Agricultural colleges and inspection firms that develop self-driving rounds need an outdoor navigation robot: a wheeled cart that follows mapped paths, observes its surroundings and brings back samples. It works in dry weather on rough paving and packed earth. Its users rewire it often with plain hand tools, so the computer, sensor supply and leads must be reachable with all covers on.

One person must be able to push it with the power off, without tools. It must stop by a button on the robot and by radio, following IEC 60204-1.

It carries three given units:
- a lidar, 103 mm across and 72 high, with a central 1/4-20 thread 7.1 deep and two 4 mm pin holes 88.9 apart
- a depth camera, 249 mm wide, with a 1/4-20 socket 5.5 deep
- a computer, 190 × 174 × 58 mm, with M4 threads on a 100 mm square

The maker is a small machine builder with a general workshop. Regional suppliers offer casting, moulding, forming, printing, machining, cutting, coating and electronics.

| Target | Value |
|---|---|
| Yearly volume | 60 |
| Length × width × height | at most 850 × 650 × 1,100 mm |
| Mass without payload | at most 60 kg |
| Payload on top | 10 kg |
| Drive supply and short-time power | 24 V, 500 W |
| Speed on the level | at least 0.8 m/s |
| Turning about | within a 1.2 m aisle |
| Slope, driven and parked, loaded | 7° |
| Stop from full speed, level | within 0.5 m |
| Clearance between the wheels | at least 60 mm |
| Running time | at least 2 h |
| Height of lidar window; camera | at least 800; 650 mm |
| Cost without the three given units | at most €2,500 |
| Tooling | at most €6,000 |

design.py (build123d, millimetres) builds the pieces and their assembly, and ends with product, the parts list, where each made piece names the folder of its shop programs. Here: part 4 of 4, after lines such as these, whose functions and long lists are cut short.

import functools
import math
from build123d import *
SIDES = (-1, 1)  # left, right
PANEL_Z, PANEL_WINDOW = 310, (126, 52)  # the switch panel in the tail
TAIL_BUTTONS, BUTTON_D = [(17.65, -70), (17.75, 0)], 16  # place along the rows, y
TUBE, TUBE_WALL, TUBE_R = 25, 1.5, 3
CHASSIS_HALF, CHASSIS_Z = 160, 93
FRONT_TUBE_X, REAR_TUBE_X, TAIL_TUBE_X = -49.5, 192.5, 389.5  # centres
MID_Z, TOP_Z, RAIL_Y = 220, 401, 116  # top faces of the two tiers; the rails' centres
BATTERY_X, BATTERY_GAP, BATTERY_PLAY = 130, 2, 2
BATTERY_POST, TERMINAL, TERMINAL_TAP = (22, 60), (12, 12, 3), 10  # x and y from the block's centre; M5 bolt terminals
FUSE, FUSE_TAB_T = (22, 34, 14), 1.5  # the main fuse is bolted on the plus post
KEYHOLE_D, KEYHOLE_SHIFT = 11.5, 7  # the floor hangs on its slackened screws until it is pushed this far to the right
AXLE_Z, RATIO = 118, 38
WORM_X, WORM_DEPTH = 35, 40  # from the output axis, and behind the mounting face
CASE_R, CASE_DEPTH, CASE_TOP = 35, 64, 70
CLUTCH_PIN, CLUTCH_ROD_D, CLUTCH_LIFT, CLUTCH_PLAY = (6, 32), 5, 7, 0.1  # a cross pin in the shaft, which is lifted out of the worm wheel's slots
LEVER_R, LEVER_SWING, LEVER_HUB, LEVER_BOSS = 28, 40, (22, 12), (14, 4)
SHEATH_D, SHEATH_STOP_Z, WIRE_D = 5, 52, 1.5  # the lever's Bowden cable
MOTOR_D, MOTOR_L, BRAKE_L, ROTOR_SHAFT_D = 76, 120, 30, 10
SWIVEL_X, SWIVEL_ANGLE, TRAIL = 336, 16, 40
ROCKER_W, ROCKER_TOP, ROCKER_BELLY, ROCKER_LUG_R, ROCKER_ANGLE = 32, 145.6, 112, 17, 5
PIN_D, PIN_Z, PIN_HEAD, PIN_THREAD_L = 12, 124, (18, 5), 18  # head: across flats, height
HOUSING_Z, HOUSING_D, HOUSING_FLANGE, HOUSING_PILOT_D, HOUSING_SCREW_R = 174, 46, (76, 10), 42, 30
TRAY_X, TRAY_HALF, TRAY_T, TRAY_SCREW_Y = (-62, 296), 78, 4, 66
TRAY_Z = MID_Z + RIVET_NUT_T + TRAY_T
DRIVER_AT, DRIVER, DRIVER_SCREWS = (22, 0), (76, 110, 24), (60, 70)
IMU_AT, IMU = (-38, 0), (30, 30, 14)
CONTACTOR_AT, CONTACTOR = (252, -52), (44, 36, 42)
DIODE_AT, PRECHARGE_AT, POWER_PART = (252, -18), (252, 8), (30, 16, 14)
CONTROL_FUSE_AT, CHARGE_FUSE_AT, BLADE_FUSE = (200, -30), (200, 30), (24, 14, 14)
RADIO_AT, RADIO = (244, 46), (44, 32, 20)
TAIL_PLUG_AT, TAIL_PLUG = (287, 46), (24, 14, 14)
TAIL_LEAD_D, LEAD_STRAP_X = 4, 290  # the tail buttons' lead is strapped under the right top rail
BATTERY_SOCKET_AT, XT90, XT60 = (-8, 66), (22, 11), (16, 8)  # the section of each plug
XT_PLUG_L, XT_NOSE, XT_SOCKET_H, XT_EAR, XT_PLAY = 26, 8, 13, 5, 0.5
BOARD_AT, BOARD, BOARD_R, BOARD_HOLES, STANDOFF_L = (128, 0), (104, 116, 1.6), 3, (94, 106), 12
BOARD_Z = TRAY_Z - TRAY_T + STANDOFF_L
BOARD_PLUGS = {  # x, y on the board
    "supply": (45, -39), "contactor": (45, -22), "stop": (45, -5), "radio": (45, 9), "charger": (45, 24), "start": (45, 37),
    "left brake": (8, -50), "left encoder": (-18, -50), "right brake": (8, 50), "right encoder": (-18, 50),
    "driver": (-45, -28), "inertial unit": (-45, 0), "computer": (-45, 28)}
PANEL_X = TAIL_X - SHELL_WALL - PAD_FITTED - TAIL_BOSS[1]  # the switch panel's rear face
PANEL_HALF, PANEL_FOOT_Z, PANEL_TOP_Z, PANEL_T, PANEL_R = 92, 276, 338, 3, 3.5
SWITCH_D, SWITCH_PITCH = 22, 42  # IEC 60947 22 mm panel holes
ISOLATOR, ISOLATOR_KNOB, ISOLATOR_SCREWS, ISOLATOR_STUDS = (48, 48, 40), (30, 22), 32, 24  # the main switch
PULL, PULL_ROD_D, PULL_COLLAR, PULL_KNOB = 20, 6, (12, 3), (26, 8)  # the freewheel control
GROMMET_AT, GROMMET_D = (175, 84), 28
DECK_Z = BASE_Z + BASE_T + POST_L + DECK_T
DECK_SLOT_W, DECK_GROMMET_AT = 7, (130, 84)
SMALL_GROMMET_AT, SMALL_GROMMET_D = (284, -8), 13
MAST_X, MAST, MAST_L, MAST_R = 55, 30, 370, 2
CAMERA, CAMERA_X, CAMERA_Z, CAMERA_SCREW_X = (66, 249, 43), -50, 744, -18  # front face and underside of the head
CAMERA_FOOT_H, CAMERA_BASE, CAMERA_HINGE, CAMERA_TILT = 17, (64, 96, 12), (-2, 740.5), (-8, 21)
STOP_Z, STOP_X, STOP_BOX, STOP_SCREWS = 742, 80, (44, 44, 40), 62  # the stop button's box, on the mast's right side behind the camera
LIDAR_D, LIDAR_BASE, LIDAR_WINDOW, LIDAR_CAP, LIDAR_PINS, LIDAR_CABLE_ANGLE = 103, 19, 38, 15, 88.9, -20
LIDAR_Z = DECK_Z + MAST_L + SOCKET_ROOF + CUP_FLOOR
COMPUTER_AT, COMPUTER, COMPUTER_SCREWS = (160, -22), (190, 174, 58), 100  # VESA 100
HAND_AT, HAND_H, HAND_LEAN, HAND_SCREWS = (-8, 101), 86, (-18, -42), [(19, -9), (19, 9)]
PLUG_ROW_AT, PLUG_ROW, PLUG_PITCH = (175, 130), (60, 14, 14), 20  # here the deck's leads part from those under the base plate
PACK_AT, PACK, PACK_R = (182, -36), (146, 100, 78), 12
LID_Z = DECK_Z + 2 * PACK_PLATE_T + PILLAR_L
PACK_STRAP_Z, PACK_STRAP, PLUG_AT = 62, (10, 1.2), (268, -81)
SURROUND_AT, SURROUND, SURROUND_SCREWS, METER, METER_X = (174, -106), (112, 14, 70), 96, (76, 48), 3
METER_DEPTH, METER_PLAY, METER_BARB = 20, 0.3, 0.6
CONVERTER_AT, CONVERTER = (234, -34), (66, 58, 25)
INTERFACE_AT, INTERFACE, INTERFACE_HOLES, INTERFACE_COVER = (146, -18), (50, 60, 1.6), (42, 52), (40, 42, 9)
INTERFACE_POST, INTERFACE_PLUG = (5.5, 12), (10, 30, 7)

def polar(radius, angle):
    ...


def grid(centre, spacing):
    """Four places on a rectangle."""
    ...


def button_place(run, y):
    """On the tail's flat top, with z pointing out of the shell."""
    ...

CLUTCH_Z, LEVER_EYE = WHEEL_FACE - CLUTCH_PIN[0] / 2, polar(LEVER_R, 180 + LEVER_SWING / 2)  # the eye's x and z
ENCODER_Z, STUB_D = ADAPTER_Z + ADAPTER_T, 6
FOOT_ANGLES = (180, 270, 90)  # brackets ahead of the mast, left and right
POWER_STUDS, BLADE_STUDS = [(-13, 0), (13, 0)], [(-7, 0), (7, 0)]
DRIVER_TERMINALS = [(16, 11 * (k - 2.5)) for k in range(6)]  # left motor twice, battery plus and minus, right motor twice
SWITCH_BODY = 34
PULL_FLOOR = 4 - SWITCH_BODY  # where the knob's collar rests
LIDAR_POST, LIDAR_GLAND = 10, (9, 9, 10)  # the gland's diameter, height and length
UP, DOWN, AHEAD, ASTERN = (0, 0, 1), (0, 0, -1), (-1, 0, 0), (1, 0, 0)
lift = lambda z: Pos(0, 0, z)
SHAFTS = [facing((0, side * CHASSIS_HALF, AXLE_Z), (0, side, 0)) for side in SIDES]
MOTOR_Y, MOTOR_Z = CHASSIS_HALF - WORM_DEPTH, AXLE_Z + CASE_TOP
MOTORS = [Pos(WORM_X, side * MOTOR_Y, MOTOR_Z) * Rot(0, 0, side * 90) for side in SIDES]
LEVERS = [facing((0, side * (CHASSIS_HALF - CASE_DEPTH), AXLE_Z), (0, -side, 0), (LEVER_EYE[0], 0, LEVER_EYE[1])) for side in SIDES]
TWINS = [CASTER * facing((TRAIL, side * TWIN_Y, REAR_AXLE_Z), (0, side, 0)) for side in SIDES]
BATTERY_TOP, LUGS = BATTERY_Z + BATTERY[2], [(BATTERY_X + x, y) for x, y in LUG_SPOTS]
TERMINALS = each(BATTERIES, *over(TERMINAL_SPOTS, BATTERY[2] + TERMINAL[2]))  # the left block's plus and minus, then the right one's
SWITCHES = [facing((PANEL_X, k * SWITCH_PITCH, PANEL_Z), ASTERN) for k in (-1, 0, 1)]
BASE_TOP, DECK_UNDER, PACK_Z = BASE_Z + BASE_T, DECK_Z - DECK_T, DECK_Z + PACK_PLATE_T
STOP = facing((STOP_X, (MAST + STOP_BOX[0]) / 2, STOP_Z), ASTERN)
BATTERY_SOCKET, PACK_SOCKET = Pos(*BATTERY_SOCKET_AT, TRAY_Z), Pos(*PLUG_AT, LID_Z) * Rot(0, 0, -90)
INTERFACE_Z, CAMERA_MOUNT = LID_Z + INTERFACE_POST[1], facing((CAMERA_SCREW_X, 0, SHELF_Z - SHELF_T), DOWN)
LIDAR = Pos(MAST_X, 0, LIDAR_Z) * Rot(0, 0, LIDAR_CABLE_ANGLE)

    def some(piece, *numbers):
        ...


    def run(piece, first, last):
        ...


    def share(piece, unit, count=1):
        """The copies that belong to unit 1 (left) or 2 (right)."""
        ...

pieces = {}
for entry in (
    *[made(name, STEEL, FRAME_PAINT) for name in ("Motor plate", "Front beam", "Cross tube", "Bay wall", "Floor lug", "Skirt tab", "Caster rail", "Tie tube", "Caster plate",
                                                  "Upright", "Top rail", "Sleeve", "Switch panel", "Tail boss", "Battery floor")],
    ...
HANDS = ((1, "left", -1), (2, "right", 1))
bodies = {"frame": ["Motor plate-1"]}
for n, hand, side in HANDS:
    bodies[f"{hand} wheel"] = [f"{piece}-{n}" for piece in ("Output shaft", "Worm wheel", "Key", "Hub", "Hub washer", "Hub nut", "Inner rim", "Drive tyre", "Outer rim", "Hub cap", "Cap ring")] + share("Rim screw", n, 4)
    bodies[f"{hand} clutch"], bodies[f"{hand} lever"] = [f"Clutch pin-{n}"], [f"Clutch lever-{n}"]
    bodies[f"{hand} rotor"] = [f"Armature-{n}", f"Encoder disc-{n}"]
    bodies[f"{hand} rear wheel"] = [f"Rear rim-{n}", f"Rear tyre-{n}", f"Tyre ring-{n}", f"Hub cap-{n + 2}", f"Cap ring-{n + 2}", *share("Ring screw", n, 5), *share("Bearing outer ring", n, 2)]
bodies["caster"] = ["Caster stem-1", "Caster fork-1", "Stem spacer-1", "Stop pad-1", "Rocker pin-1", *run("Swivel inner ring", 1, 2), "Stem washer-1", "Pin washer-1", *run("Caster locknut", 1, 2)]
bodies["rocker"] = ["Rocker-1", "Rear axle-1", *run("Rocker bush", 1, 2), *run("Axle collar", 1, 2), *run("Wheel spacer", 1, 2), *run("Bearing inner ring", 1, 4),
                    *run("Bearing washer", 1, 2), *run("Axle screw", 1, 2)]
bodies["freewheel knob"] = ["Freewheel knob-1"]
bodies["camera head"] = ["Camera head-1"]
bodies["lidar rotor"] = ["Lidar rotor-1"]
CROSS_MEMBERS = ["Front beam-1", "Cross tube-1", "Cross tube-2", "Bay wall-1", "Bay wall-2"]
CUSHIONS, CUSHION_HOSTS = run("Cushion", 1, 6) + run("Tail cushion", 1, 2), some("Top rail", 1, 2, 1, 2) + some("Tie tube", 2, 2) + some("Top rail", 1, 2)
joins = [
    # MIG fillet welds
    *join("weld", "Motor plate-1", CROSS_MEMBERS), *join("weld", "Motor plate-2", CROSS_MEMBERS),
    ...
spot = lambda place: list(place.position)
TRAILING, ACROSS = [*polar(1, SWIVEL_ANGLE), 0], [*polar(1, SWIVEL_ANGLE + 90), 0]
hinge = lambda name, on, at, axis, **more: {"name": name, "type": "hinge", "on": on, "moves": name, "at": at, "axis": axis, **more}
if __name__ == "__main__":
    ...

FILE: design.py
    joints = [
        *[hinge(f"{hand} wheel", "frame", spot(SHAFTS[n - 1]), [0, -1, 0]) for n, hand, _ in HANDS],
        *[hinge(f"{hand} rotor", "frame", spot(MOTORS[n - 1]), [0, 0, 1]) for n, hand, _ in HANDS],
        # One pull on the knob in the tail takes both wheels out of gear, so that the robot can be pushed without power
        {"name": "freewheel knob", "type": "slide", "on": "frame", "moves": "freewheel knob", "at": spot(SWITCHES[1]), "axis": list(ASTERN), "range": [0, PULL],
         "holds_by": ["Freewheel control-1", "Freewheel knob-1"]},
        *[hinge(f"{hand} lever", "frame", spot(LEVERS[n - 1]), [0, 1, 0], range=[0, LEVER_SWING]) for n, hand, _ in HANDS],
        *[{"name": f"{hand} clutch", "type": "slide", "on": f"{hand} wheel", "moves": f"{hand} clutch", "at": spot(SHAFTS[n - 1] * lift(CLUTCH_Z)), "axis": [0, side, 0], "range": [0, CLUTCH_LIFT]}
          for n, hand, side in HANDS],
        hinge("caster", "frame", [SWIVEL_X, 0, HOUSING_Z], [0, 0, 1]),
        # Both rear wheels stay on the ground: the rocker swings only where the ground is uneven
        hinge("rocker", "caster", [SWIVEL_X, 0, PIN_Z], TRAILING, range=[-ROCKER_ANGLE, ROCKER_ANGLE]),
        *[hinge(f"{hand} rear wheel", "rocker", spot(TWINS[n - 1]), ACROSS) for n, hand, _ in HANDS],
        hinge("camera head", "frame", [CAMERA_HINGE[0], 0, CAMERA_HINGE[1]], [0, 1, 0], range=list(CAMERA_TILT), holds_by=["Camera foot-1", "Camera head-1"]),
        hinge("lidar rotor", "frame", [MAST_X, 0, LIDAR_Z + LIDAR_BASE], [0, 0, 1]),
    ]

    def put(names, way=UP, travel=40, **more):
        return {"put": [names] if isinstance(names, str) else names, "from": list(way), "travel": travel, **more}

    def first(*names):
        return {"put": list(names)}

    def moved(name, *path):
        return {"put": [name], "path": [list(move) for move in path]}

    def group(name, *steps):
        return {"group": name, "steps": list(steps)}

    toward = lambda way, side: [side * v for v in way]
    bearing = lambda n, name="Bearing": [f"{name} outer ring-{n}", f"{name} inner ring-{n}"]
    outward = lambda side: (0, side, 0)

    def cap_steps(n, out):
        return [group(f"cap {n}", first(f"Hub cap-{n}"), put(f"Cap ring-{n}", toward(out, -1), 15)), put(f"@cap {n}", out)]

    def rear_wheel_steps(n, hand, side):
        out, back = toward(ACROSS, side), toward(ACROSS, -side)
        return [group(f"{hand} twin", first(f"Rear rim-{n}"), put(f"Rear tyre-{n}", out, 50), put(f"Tyre ring-{n}", out), put(share("Ring screw", n, 5), out),
                      put(bearing(2 * n - 1), back), put(f"Wheel spacer-{n}", out), put(bearing(2 * n), out)),
                put(f"Axle collar-{n}", out, 60), put(f"@{hand} twin", out, 60), put(f"Bearing washer-{n}", out), put(f"Axle screw-{n}", out), *cap_steps(n + 2, out)]

    def drive_steps(n, hand, side):
        unit = [f"{hand.title()} gearbox-1", *[f"{piece}-{n}" for piece in ("Output shaft", "Worm wheel", "Clutch pin", "Clutch lever", "Output seal", "Motor", "Armature", "Grease seal", "Brake")],
                *share("Output bearing", n, 2), *share("Armature bearing", n, 2)]
        return [group(f"{hand} drive", first(*unit), put(f"Encoder adapter-{n}"), put([f"Encoder-{n}", f"Encoder disc-{n}"]), put(share("Encoder screw", n, 2)),
                      put(f"Encoder cap-{n}"), put(share("Encoder cap screw", n, 2))),
                moved(f"@{hand} drive", (0, -side * 112, 0), (0, 0, -300)), put(share("Motor screw", n, 4), outward(side))]

    def wheel_steps(n, hand, side):
        out = outward(side)
        return [put(f"Key-{n}", ASTERN, 10), put(f"Hub-{n}", out, 70), put(f"Hub washer-{n}", out), put(f"Hub nut-{n}", out), put(f"Inner rim-{n}", out, 80),
                put(f"Drive tyre-{n}", out, 80), put(f"Outer rim-{n}", out), put(share("Rim screw", n, 4), out), *cap_steps(n, out)]

    def mount_steps(first_mount, last_mount, way):
        """The flanged tube, with its outer pad, sticks in the inner pad until the screw comes."""
        return [step for n in range(first_mount, last_mount + 1) for step in (
            group(f"mount {n}", first(f"Mount tube-{n}"), put(f"Rubber pad-{n + 8}", toward(way, -1), 20)), put(f"@mount {n}", way, 20), put(f"Shell screw-{n}", way))]

    def side_steps(n, hand, side):
        name = hand.title()
        return [group(f"{hand} side", first(f"{name} side-1"), put([f"{name} front lap-1", f"{name} rear lap-1"], outward(-side), 110)), put(f"@{hand} side", outward(side), 170)]

    # For service, nose and tail each slide off after three screws, and bare the tray, the fuses and the switches; a side comes off after them, its wheel and four screws.
    # With the robot on blocks 50 high, the batteries are unplugged from below, and their floor is slid off its four slackened screws.
    order = [
        first("Motor plate-1"), *[put(name, outward(1)) for name in CROSS_MEMBERS], put("Motor plate-2", outward(1)),
        put(run("Floor lug", 1, 4), DOWN), put(run("Skirt tab", 1, 2), ASTERN),
        put(run("Caster rail", 1, 2), ASTERN), put("Tie tube-1", ASTERN), put("Caster plate-1"), put("Switch panel-1"), put(run("Tail boss", 1, 2), ASTERN),
        put(run("Upright", 1, 4)), put(run("Top rail", 1, 2)), put("Tie tube-2"), put(run("Sleeve", 1, 8)),
        put(run("Rivet nut", 1, 6), AHEAD), put(run("Rivet nut", 7, 10)),
        group("caster", first("Caster fork-1"), put("Caster stem-1"), put("Stop pad-1", DOWN, 60),
              group("swivel", first("Caster housing-1"), put(bearing(1, "Swivel"), DOWN), put("Stem spacer-1", UP, 60), put(bearing(2, "Swivel"))),
              put("@swivel", UP, 80), put("Stem washer-1"), put("Caster locknut-1"),
              group("rocker", first("Rocker-1"), put("Rocker bush-1", toward(TRAILING, -1)), put("Rocker bush-2", TRAILING), put("Rear axle-1", ACROSS, 100)),
              put("@rocker", DOWN, 60), put("Rocker pin-1", TRAILING, 130), put("Pin washer-1", toward(TRAILING, -1)), put("Caster locknut-2", toward(TRAILING, -1)),
              *[step for hand in HANDS for step in rear_wheel_steps(*hand)]),
        put("@caster", DOWN, 80), put(run("Housing screw", 1, 4)),
        *[step for hand in HANDS for step in drive_steps(*hand)],
        group("tray", first("Electronics tray-1"), put(run("Standoff", 1, 4), DOWN), put("Controller board-1"), put(run("Board screw", 1, 4)),
              put(["Motor driver-1", "Inertial unit-1", "Contactor-1", "Bypass diode-1", "Precharge resistor-1", "Control fuse-1", "Charge fuse-1", "Radio stop-1", "Tail plug-1", "Battery socket-1"]),
              put(run("Unit screw", 1, 20)), put(run("Socket screw", 1, 2))),
        moved("@tray", (0, 0, 3), (-380, 0, 0)), put(run("Tray screw", 1, 4)),
        put(["Freewheel control-1", "Freewheel knob-1"], ASTERN, 50), put("Charge socket-1", ASTERN, 50), put(run("Panel nut", 1, 2), AHEAD),
        put("Main switch-1", AHEAD), put(run("Switch screw", 1, 4), ASTERN),
        group("front", first("Front plate-1"), put(run("Shell nut", 1, 4))), put("@front", AHEAD), put(run("Front plate screw", 1, 6), AHEAD, 20),
        put(run("Rubber pad", 1, 6), DOWN), put(run("Rubber pad", 7, 8), ASTERN), put(CUSHIONS),
        group("base", first("Base plate-1"), put("Grommet-1"), put("Computer-1"), put(run("Computer screw", 1, 4), DOWN), put(["Hand control-1", "Plug row-1"]), put(run("Unit screw", 23, 26))),
        put("@base"), put(run("Base screw", 1, 4)), put(run("Deck post", 1, 4)),
        *[step for hand in HANDS for step in side_steps(*hand)], *mount_steps(3, 6, DOWN), put(run("Cover screw", 1, 4)),
        *[step for hand in HANDS for step in wheel_steps(*hand)],
        group("nose", first("Nose-1"), put("Bumper-1", AHEAD, 120), put("Brow-1", ASTERN), put(["Left intake-1", "Right intake-1"], ASTERN, 60), put(run("Intake screen", 1, 2), ASTERN)),
        put("@nose", AHEAD, 170), *mount_steps(1, 2, DOWN), put("Cover screw-5"),
        group("tail", first("Tail-1"), put(["Left outlet-1", "Right outlet-1"], AHEAD, 170), put("Switch recess-1", AHEAD, 210),
              *[put(f"Tail button-{n}", tuple(Plane(button_place(*place)).z_dir)) for n, place in enumerate(TAIL_BUTTONS, 1)]),
        {"put": ["Lead strap-1"], "in_place": "wound"}, put("@tail", ASTERN, 240), *mount_steps(7, 8, ASTERN), put("Cover screw-6"),
        group("deck", first("Deck-1"), put(["Grommet-2", "Small grommet-1"]), put("Pack tray-1"), put(run("Pack bolt", 1, 4)), put(run("Foot nut", 4, 7), DOWN),
              put(run("Pillar", 1, 4)), put(run("Tray foot screw", 1, 4), DOWN),
              put("Sensor battery-1", UP, 90), {"put": ["Pack strap-1"], "in_place": "wound"},
              group("meter", first("Meter surround-1"), put(run("Insert", 1, 2), DOWN), put(["Charge meter-1", "Meter glass-1"], outward(-1))),
              put("@meter", outward(-1)), put(run("Tray foot screw", 5, 6), DOWN),
              group("lid", first("Pack lid-1"), put("Pack foam-1", DOWN), put(["Converter-1", "Pack socket-1"]), put(run("Unit screw", 21, 22)), put(run("Socket screw", 3, 4)),
                    put(run("Interface post", 1, 4)), put(["Lidar interface-1", "Interface plug-1"]), put(run("Board screw", 5, 8))),
              put("@lid"), put(run("Lid screw", 1, 4)), put("Pack plug-1", DOWN, 12),
              put("Mast-1"), put("Mast screw-1", DOWN), put(run("Slot nut", 1, 3), UP, MAST_L), put(run("Corner bracket", 1, 3)),
              *[put(f"Slot screw-{n}", (*polar(1, angle), 0), 20) for n, angle in enumerate(FOOT_ANGLES, 1)], put(run("Foot screw", 1, 3)), put(run("Foot nut", 1, 3), DOWN)),
        put("@deck"), put(run("Deck screw", 1, 4)),
        put(some("Slot nut", 4, 6), UP, 210), put(some("Slot nut", 5, 7), UP, 190), put(run("Slot nut", 8, 9)),
        group("shelf", first("Camera shelf-1"), put(run("Camera pin", 1, 2)), put("Shelf bracket-1", DOWN), put(run("Shelf screw", 1, 2), DOWN, 50)),
        put("@shelf", AHEAD), put(run("Slot screw", 4, 5), AHEAD, 50),
        put(["Stop box-1", "Stop button-1"], outward(1)), put(run("Slot screw", 6, 7), outward(1), 50),
        put(["Camera foot-1", "Camera head-1"]), put("Camera washer-1", DOWN), put("Camera screw-1", DOWN),
        group("lidar", first("Lidar cup-1"), put(run("Lidar pin", 1, 2)), put([f"Lidar {part}-1" for part in ("base", "window", "cap", "rotor")]),
              group("socket", first("Mast socket-1"), put(run("Lidar pin", 3, 4))), put("@socket", DOWN), put("Lidar screw-1", DOWN, 50)),
        put("@lidar"), *[put(f"Slot screw-{n + 7}", outward(side)) for n, _, side in HANDS], put(["Cable clip-1", "Cable wrap-1"], ASTERN, 15),
        group("batteries", first("Battery floor-1"), put("Battery mat-1"), put(run("Traction battery", 1, 2)), {"put": run("Battery strap", 1, 2), "in_place": "tied"},
              put("Main fuse-1"), put(run("Terminal screw", 1, 4))),
        put(run("Floor screw", 1, 4), DOWN), moved("@batteries", (0, KEYHOLE_SHIFT, 0), (0, 0, -130)), put("Battery plug-1", DOWN, 130),
    ]

    def cable(d, colour, *points, first_on="frame", last_on="frame"):
        """A lead through its points; at each it heads from the one before to the one after."""
        ways = [(Vector(b) - Vector(a)).normalized() for a, b in zip(points, points[1:])]
        heads = [ways[0], *[(a + b).normalized() for a, b in zip(ways, ways[1:])], ways[-1]]
        carriers = [first_on, *["frame"] * (len(points) - 2), last_on]
        return {"d": d, "finish": f"{colour} rubber", "through": [[on, list(p), list(way)] for on, p, way in zip(carriers, points, heads)]}

    raised = lambda point, by: (point[0], point[1], point[2] + by)
    rise = lambda point, by=16: (point, raised(point, by))
    drop = lambda point, by=16: rise(point, by)[::-1]
    lug = lambda k, dx, dy: tuple(TERMINALS[k].position + (dx, dy, 0))
    pole = lambda place, dx, up: [tuple((place * Pos(dx, 0, z)).position) for z in ((XT_SOCKET_H, XT_SOCKET_H + 12) if up else (-TRAY_T - XT_PLUG_L, -TRAY_T - XT_PLUG_L - 12))]
    stud = lambda k: (CONTACTOR_AT[0] + POWER_STUDS[k][0], CONTACTOR_AT[1], TRAY_Z + CONTACTOR[2] + 7)
    tag = lambda at, k: (at[0] + BLADE_STUDS[k][0], at[1], TRAY_Z + POWER_PART[2] + 7)
    blade = lambda at, k: (at[0], at[1] + BLADE_STUDS[k][0], TRAY_Z + BLADE_FUSE[2] + 7)
    terminal = lambda k: (DRIVER_AT[0] + DRIVER_TERMINALS[k][0], DRIVER_TERMINALS[k][1], TRAY_Z + 19)
    plug = lambda name: (BOARD_AT[0] + BOARD_PLUGS[name][0], BOARD_PLUGS[name][1], BOARD_Z + BOARD[2])
    switch = lambda k, dy=0, dz=0: [(PANEL_X - SWITCH_BODY - back, k * SWITCH_PITCH + dy, PANEL_Z + dz) for back in (0, 20)]
    isolator = lambda k: [tuple((SWITCHES[0] * Pos(*grid((0, 0), (ISOLATOR_STUDS, ISOLATOR_STUDS))[k], -PANEL_T - ISOLATOR[2] - back)).position) for back in (10, 28)]
    button = lambda k: [tuple((button_place(*TAIL_BUTTONS[k]) * lift(z)).position) for z in (-26, -38)]
    port = lambda end, k, dz=0: [(COMPUTER_AT[0] + end * (COMPUTER[0] / 2 + out), COMPUTER_AT[1] + 20 + 25 * k, BASE_TOP + 30 + dz) for out in (16, -3)]
    through = lambda at, dx, dy, *heights: [(at[0] + dx, at[1] + dy, z) for z in heights]
    row_plug = lambda k: (PLUG_ROW_AT[0] + k * PLUG_PITCH, PLUG_ROW_AT[1], BASE_TOP + PLUG_ROW[2])
    row_lead = lambda k: (PLUG_ROW_AT[0] + k * PLUG_PITCH, PLUG_ROW_AT[1] - PLUG_ROW[1] / 2, BASE_TOP + PLUG_ROW[2] / 2)
    GLAND = [tuple((LIDAR * Pos(LIDAR_D / 2 + LIDAR_GLAND[2] + out, 0, LIDAR_GLAND[1])).position) for out in (0, 4)]

    TAIL_PLUG_TOP = (*TAIL_PLUG_AT, TRAY_Z + TAIL_PLUG[2])
    LEVER_Y, INTERFACE_TOP = CHASSIS_HALF - CASE_DEPTH - LEVER_HUB[1] / 2, INTERFACE_Z + INTERFACE[2] + INTERFACE_COVER[2] / 2
    bowden = lambda side: [*[(LEVER_EYE[0], side * LEVER_Y, z) for z in (AXLE_Z + SHEATH_STOP_Z, 235)], (-10, side * 66, 306), (60, side * 26, 342), (200, side * 12, 346),
                           (340, side * 4, 316), *switch(0, side * 2)[::-1]]

    # Rails
    #   24 V traction, 30 A: two blocks in series > 30 A fuse on the plus post > XT90 > main switch > contactor > driver, in 4 mm2; minus is bonded to the frame
    #     Across the contactor: a resistor that precharges the driver; from the driver back to the batteries: a diode for what the motors regenerate
    #   24 V control, 2 A: main switch > 3 A fuse > controller board > stop loop, contactor coil, brakes
    #   24 V charging, 3 A: socket > 5 A fuse > main fuse > batteries; a second pair of pins charges the sensor battery
    #   5 V, 0.5 A: the board's converter > microcontroller, encoders, inertial unit
    #   24 V deck, 5 A: sensor battery > XT60 > converter; the main switch's second pole turns the battery's output on and off by its switch lead
    #   12 V, 10 A: converter > computer, lidar interface
    # Loads and inputs
    #   Motors: the driver's two channels, 15 A each; the board commands it by a serial lead
    #   Brakes: a transistor each on the board, fed behind the delay relay;  encoders: the board's two timer inputs
    #   Stop button and radio stop: in series with the board's self-holding relay. The start button latches it, but only through the contactor's mirror contact,
    #     and not while a charger's plug grounds the socket's inhibit pin
    #   A stop (IEC 60204-1 category 1): the relay opens the driver's quick-stop input, which ramps down at 1.2 m/s2; after 1 s the delay relay drops contactor and brakes
    #   Lidar: its interface board, then Ethernet;  camera (with its 12 V), hand control, board, power button: the computer's ports
    #   Plug row on the base plate: stop button, the sensor battery's switch lead, its charging lead; coded, so that no wrong plug closes the stop loop
    # Leads with several cores are one cable here, and their plugs, lugs and terminal boots are left out
    cables = [
        cable(5, "red", lug(0, 0, TERMINAL[1] / 2), (BATTERY_X + BATTERY_POST[0], 0, BATTERY_TOP + 5), lug(3, 0, -TERMINAL[1] / 2)),
        cable(5, "red", raised(lug(2, -FUSE[0] / 2, 32), 4), (76, 52, 198), (44, 64, 180), (12, 66, 170), *pole(BATTERY_SOCKET, 5, False)[::-1]),
        cable(5, "black", lug(1, -TERMINAL[0] / 2, 0), (76, -10, 198), (30, 20, 176), (-6, 52, 168), *pole(BATTERY_SOCKET, -5, False)[::-1]),
        cable(5, "red", *pole(BATTERY_SOCKET, 5, True), (12, 66, 288), (70, 68, 302), (200, 64, 302), (310, 14, 296), *isolator(2)[::-1]),
        cable(5, "black", *pole(BATTERY_SOCKET, -5, True), (-8, 46, 278), (18, 10, 282), *drop(terminal(2), 22)),
        cable(5, "black", *rise(terminal(2), 18), (14, -20, 278), (-26, -48, 268), *drop((FRONT_TUBE_X, -TRAY_SCREW_Y, TRAY_Z + 3))),
        cable(5, "red", *isolator(0), (340, -53, 308), (286, -52, 314), *drop(stud(1), 20)),
        cable(5, "red", *rise(stud(0), 20), (200, -40, 320), (80, 4, 304), *drop(terminal(3), 24)),
        *[cable(2.5, "red", *rise(stud(k), 10), (CONTACTOR_AT[0] + 1.4 * POWER_STUDS[k][0], -20, 290), *drop(tag(PRECHARGE_AT, k), 24)) for k in (0, 1)],
        cable(4, "red", *rise(stud(0), 12), (242, -35, 302), *drop(tag(DIODE_AT, 0), 38)),
        cable(4, "red", *rise(tag(DIODE_AT, 1)), (290, -22, 284), (340, -28, 294), *isolator(2)[::-1]),
        *[cable(4, colour, *rise(terminal(k), 14), (WORM_X + dx, side * 48, MOTOR_Z + 92), (WORM_X + dx, side * (MOTOR_Y - MOTOR_D / 2 - 6), MOTOR_Z + 92))
          for side, ks in ((-1, (0, 1)), (1, (5, 4))) for k, colour, dx in zip(ks, ("red", "black"), (-2.5, 2.5))],
        *[cable(3.5, "grey", (WORM_X, side * (MOTOR_Y - 12.5), MOTOR_Z + ENCODER_Z + 5), (WORM_X, side * (MOTOR_Y - 44), MOTOR_Z + ENCODER_Z + 5), (60, side * 56, 344),
                (100, side * 50, 316), *drop(plug(f"{hand} encoder"), 30)) for _, hand, side in HANDS],
        *[cable(3.5, "black", (WORM_X + MOTOR_D / 2 - 1, side * MOTOR_Y, MOTOR_Z + MOTOR_L + 18), (92, side * MOTOR_Y, MOTOR_Z + MOTOR_L + 18), (126, side * 76, 312),
                *drop(plug(f"{hand} brake"), 30)) for _, hand, side in HANDS],
        cable(2.5, "red", *rise(stud(1), 12), (250, -42, 298), (216, -26, 286), *drop(blade(CONTROL_FUSE_AT, 1), 20)),
        cable(2.5, "red", *rise(blade(CONTROL_FUSE_AT, 0), 14), (186, -38, 272), *drop(plug("supply"), 24)),
        cable(2.5, "black", *rise(terminal(2), 14), (70, -18, 274), (150, -38, 278), *drop(plug("supply"), 20)),
        cable(4, "black", *rise(plug("contactor")), (190, -26, 270), (212, -46, 262), (CONTACTOR_AT[0] - CONTACTOR[0] / 2, -52, 254)),
        cable(4, "black", (MAST_X + 11, STOP.position.Y, STOP_Z - STOP_BOX[1] / 2), (66, 34, 704), (74, 10, 668), (78, -3, 644), (78, -3, 598), (78, 10, 548), (94, 52, 518), (120, 84, 520),
              *through(DECK_GROMMET_AT, -4, 6, 502, 480), *drop(row_plug(-1), 20)),
        cable(4, "black", row_lead(-1), (162, 106, 446), *through(GROMMET_AT, -5, 4, 424, 392), (172, 40, 334), *drop(plug("stop"), 44)),
        cable(4, "grey", *rise(plug("radio")), (190, 10, 268), (214, 16, 256), (230, RADIO_AT[1] - RADIO[1] / 2, 240)),
        cable(3, "black", *rise(plug("start"), 24), (206, 42, 278), (262, 40, 276), *drop(TAIL_PLUG_TOP)),
        # A loop of 400 lets the tail come off before its buttons are unplugged; it hangs from the strap, which keeps it above the rear tyres
        cable(TAIL_LEAD_D, "black", *button(1), (418, 16, 342), (404, 84, 316), (392, 112, 260), (366, RAIL_Y, 234), (340, RAIL_Y, 260), (338, RAIL_Y, 340), (314, RAIL_Y, 370),
              (LEAD_STRAP_X, RAIL_Y, TOP_Z - TUBE - TAIL_LEAD_D / 2), (266, RAIL_Y, 370), (250, 96, 326), (300, 74, 272), (324, 56, 250), (316, 46, 234),
              (TAIL_PLUG_AT[0] + TAIL_PLUG[1] / 2, TAIL_PLUG_AT[1], TRAY_Z + TAIL_PLUG[2] / 2)),
        cable(3, "black", *button(0), (416, -48, 352), (414, -18, 352), *button(1)[::-1]),
        cable(3.5, "grey", *rise(plug("driver")), (62, -36, 270), (20, -34, 272), *drop((DRIVER_AT[0] - 18, -12, TRAY_Z + 17))),
        cable(3.5, "grey", *rise(plug("inertial unit"), 24), (60, 36, 300), (-14, 20, 284), *drop((*IMU_AT, TRAY_Z + IMU[2]), 20)),
        cable(3, "red", *switch(1, 3, 0), (310, 44, 306), (224, 24, 290), *drop(blade(CHARGE_FUSE_AT, 0), 20)),
        cable(3, "red", *rise(blade(CHARGE_FUSE_AT, 1), 16), (226, 30, 282), (310, 0, 286), *isolator(2)[::-1]),
        cable(3, "black", *switch(1, -3, 0), (300, 16, 336), (150, -8, 330), (66, -8, 310), *drop(terminal(2), 30)),
        cable(3, "grey", *switch(1, 0, 4), (320, 40, 322), (206, 26, 308), *drop(plug("charger"), 36)),
        cable(4, "black", (206, PACK_AT[1] + PACK[1] / 2, 526), (204, 32, 526), (170, 66, 528), *through(DECK_GROMMET_AT, 7, -3, 506, 482), *drop(row_plug(1), 20)),
        cable(4, "black", (214, PACK_AT[1] + PACK[1] / 2, 526), (212, 34, 526), (174, 74, 528), *through(DECK_GROMMET_AT, 7, 3, 506, 482), *drop(row_plug(0), 20)),
        cable(4, "black", row_lead(0), (176, 98, 454), *through(GROMMET_AT, 1, -1, 428, 392), (210, 50, 358), (320, -14, 340), *isolator(3)[::-1]),
        cable(4, "black", row_lead(1), (190, 100, 454), *through(GROMMET_AT, 6, -2, 428, 392), (218, 66, 362), (330, 48, 334), *switch(1, 0, -4)[::-1]),

        cable(4, "black", *rise(plug("computer"), 40), (130, 50, 345), *through(GROMMET_AT, -4, -3, 392, 425), (200, 84, 452), (256, 78, 450), (278, 58, 448), *port(1, 2)),
        cable(3, "black", *rise(TAIL_PLUG_TOP, 30), (262, 62, 326), (206, 80, 356), *through(GROMMET_AT, 4, 4, 392, 422), (204, 94, 440), (268, 86, 442), (290, 48, 446), *port(1, 1)),
        cable(6.5, "black", *GLAND, (131, -25, 868), (121, -19, 810), (104, -10, 712), (85, -3, 648), (84, -2, 598), (86, 10, 550), (100, 48, 532), (132, 62, 562),
              (144, 40, 594), (INTERFACE_AT[0], INTERFACE_AT[1] + INTERFACE_COVER[1] / 2, INTERFACE_TOP)),
        cable(7, "black", (CAMERA_X + CAMERA[0], -44, 764), (40, -44, 762), (66, -36, 716), (80, -12, 652), (80, -12, 598), (82, -14, 556), (84, 6, 522), (98, 46, 530),
              (120, 74, 526), *through(DECK_GROMMET_AT, -6, -2, 500, 478), (100, 88, 452), (44, 92, 448), (22, 70, 446), *port(-1, 2), first_on="camera head"),
        cable(4.5, "black", *rise((HAND_AT[0] + HAND_LEAN[0], HAND_AT[1] + HAND_LEAN[1], BASE_TOP + HAND_H), 8), (2, 44, 533), (52, 40, 546), (110, 70, 544),
              *through(DECK_GROMMET_AT, 2, 7, 504, 480), (106, 98, 440), (44, 82, 432), (24, 44, 440), *port(-1, 1)),
        cable(4.5, "black", (INTERFACE_AT[0] + 12, INTERFACE_AT[1] + INTERFACE_COVER[1] / 2, INTERFACE_TOP), (162, 40, 596), (150, 72, 556), *through(DECK_GROMMET_AT, 1, -7, 510, 480),
              (160, 74, 464), (262, 70, 466), (300, 30, 456), *port(1, 0)),
        *[cable(3, colour, (CONVERTER_AT[0] - CONVERTER[0] / 2 + 8, -12, LID_Z + 18 - dz), (186, -10, LID_Z + 29 - dz), (154, 12, LID_Z + 33 - dz), (130, 18, LID_Z + 28 - dz),
                (INTERFACE_AT[0] - INTERFACE[0] / 2 + 4 + dz, INTERFACE_AT[1] + INTERFACE_PLUG[1] / 2, INTERFACE_TOP)) for colour, dz in (("yellow", 0), ("black", 3))],
        *[cable(3.5, colour, *pole(PACK_SOCKET, dx, False), (272, -70 - dx, 522), (270, -52 - dx, 516), (PACK_AT[0] + PACK[0] / 2, -46 - dx, 516)) for colour, dx in (("red", 3), ("black", -3))],
        cable(4, "black", (PLUG_AT[0] + XT60[1] / 2, PLUG_AT[1], LID_Z + 9), (282, -79, 591), (291, -66, 593), (283, -53, 595), (CONVERTER_AT[0] + CONVERTER[0] / 2, -51, LID_Z + 15)),
        cable(5, "black", (CONVERTER_AT[0] + CONVERTER[0] / 2, -18, LID_Z + 15), (286, -12, 588), (287, -8, 556), *through(SMALL_GROMMET_AT, 0, 0, 514, 496, 480), (283, -36, 462), (284, -92, 474),
              (286, -114, 456), (274, -104, 430), (COMPUTER_AT[0] + COMPUTER[0] / 2, -100, 428)),
        *[cable(SHEATH_D, "black", *bowden(side)) for side in SIDES],
        *[cable(WIRE_D, "grey", (LEVER_EYE[0], side * LEVER_Y, AXLE_Z + LEVER_EYE[1]), *bowden(side), (PANEL_X + PULL_FLOOR, side * 2, PANEL_Z), first_on=f"{hand} lever", last_on="freewheel knob")
          for _, hand, side in HANDS],
        cable(3, "black", (SURROUND_AT[0], SURROUND_AT[1] - SURROUND[1] / 2 + METER_DEPTH, 530), (SURROUND_AT[0], PACK_AT[1] - PACK[1] / 2, 530)),
    ]

    product = {
        "name": "Outdoor navigation robot",
        "yearly": 60,
        "pieces": pieces,
        "bodies": bodies,
        "joins": joins,
        "joints": joints,
        "stops": [*[{"joint": "rocker", "at": side * ROCKER_ANGLE, "between": ["Rocker-1", "Stop pad-1"]} for side in SIDES],
                  *[{"joint": "freewheel knob", "at": end, "between": ["Freewheel knob-1", "Freewheel control-1"]} for end in (0, PULL)],
                  *[{"joint": f"{hand} clutch", "at": end, "between": [f"Clutch pin-{n}", f"Output shaft-{n}"]} for n, hand, _ in HANDS for end in (0, CLUTCH_LIFT)],
                  *[{"joint": "camera head", "at": end, "between": ["Camera head-1", "Camera foot-1"]} for end in CAMERA_TILT]],
        "couples": [couple for n, hand, _ in HANDS for couple in (
            {"follows": f"{hand} rotor", "drive": f"{hand} wheel", "ratio": RATIO, "between": [f"Armature-{n}", f"Worm wheel-{n}"], "unit": True},
            {"follows": f"{hand} lever", "drive": "freewheel knob", "ratio": LEVER_SWING / PULL, "cable": True},
            {"follows": f"{hand} clutch", "drive": f"{hand} lever", "ratio": CLUTCH_LIFT / LEVER_SWING, "between": [f"Clutch pin-{n}", f"Clutch lever-{n}"], "unit": True})],
        # The motor gives 0.08 N m an ampere and 2850 rpm without load: 75 rpm at the wheel, 0.9 m/s
        # Through 38:1 at 70 %, 8.5 A (160 W, lasting) give 17 N m, and the driver's limit of 15 A (250 W, for minutes) gives 31
        # The caster lifts at 0.43 g, or 12.6 N m a wheel: the driver ramps every stop at 0.12 g, and the brakes, 11 N m at the wheel, stop it at 0.22 g if the power fails
        "drives": [*[{"joint": f"{hand} wheel", "by": [f"Motor-{n}", f"Armature-{n}"], "rated": 17, "peak": 31, "speed": 450, "brake": True} for n, hand, _ in HANDS],
                   {"joint": "lidar rotor", "by": ["Lidar base-1", "Lidar rotor-1"], "rated": 0.01, "peak": 0.02, "speed": 3600}],
        "tools": [{"on": "Deck-1", "at": [300, 0, DECK_Z], "payload_kg": 10}],
        "rolls": {"along": list(AHEAD), "wheels": [[f"{hand} {wheel}", f"{tyre}-{n}"] for wheel, tyre in (("wheel", "Drive tyre"), ("rear wheel", "Rear tyre")) for n, hand, _ in HANDS]},
        "cables": cables,
        "order": order,
        "show": [{"move": {"camera head": 15, "lidar rotor": 720, "caster": -SWIVEL_ANGLE}, "seconds": 1.2},
                 {"move": {"roll": 700, "lidar rotor": 2160, "camera head": -6}, "seconds": 2.4},
                 {"move": {"caster": 180 - SWIVEL_ANGLE, "lidar rotor": 2880, "camera head": 0}, "seconds": 1.2},
                 {"move": {"roll": 0, "lidar rotor": 4320}, "seconds": 2}],
        "carries": [{"on": ["Deck-1"], "newtons": 100}],
        # For dry weather: the deck's equipment lies in the open, and the shell is open below
        "spec": {"grams": 50000, "size": [740, 564, 953], "volts": 24, "watts": 500},
    }
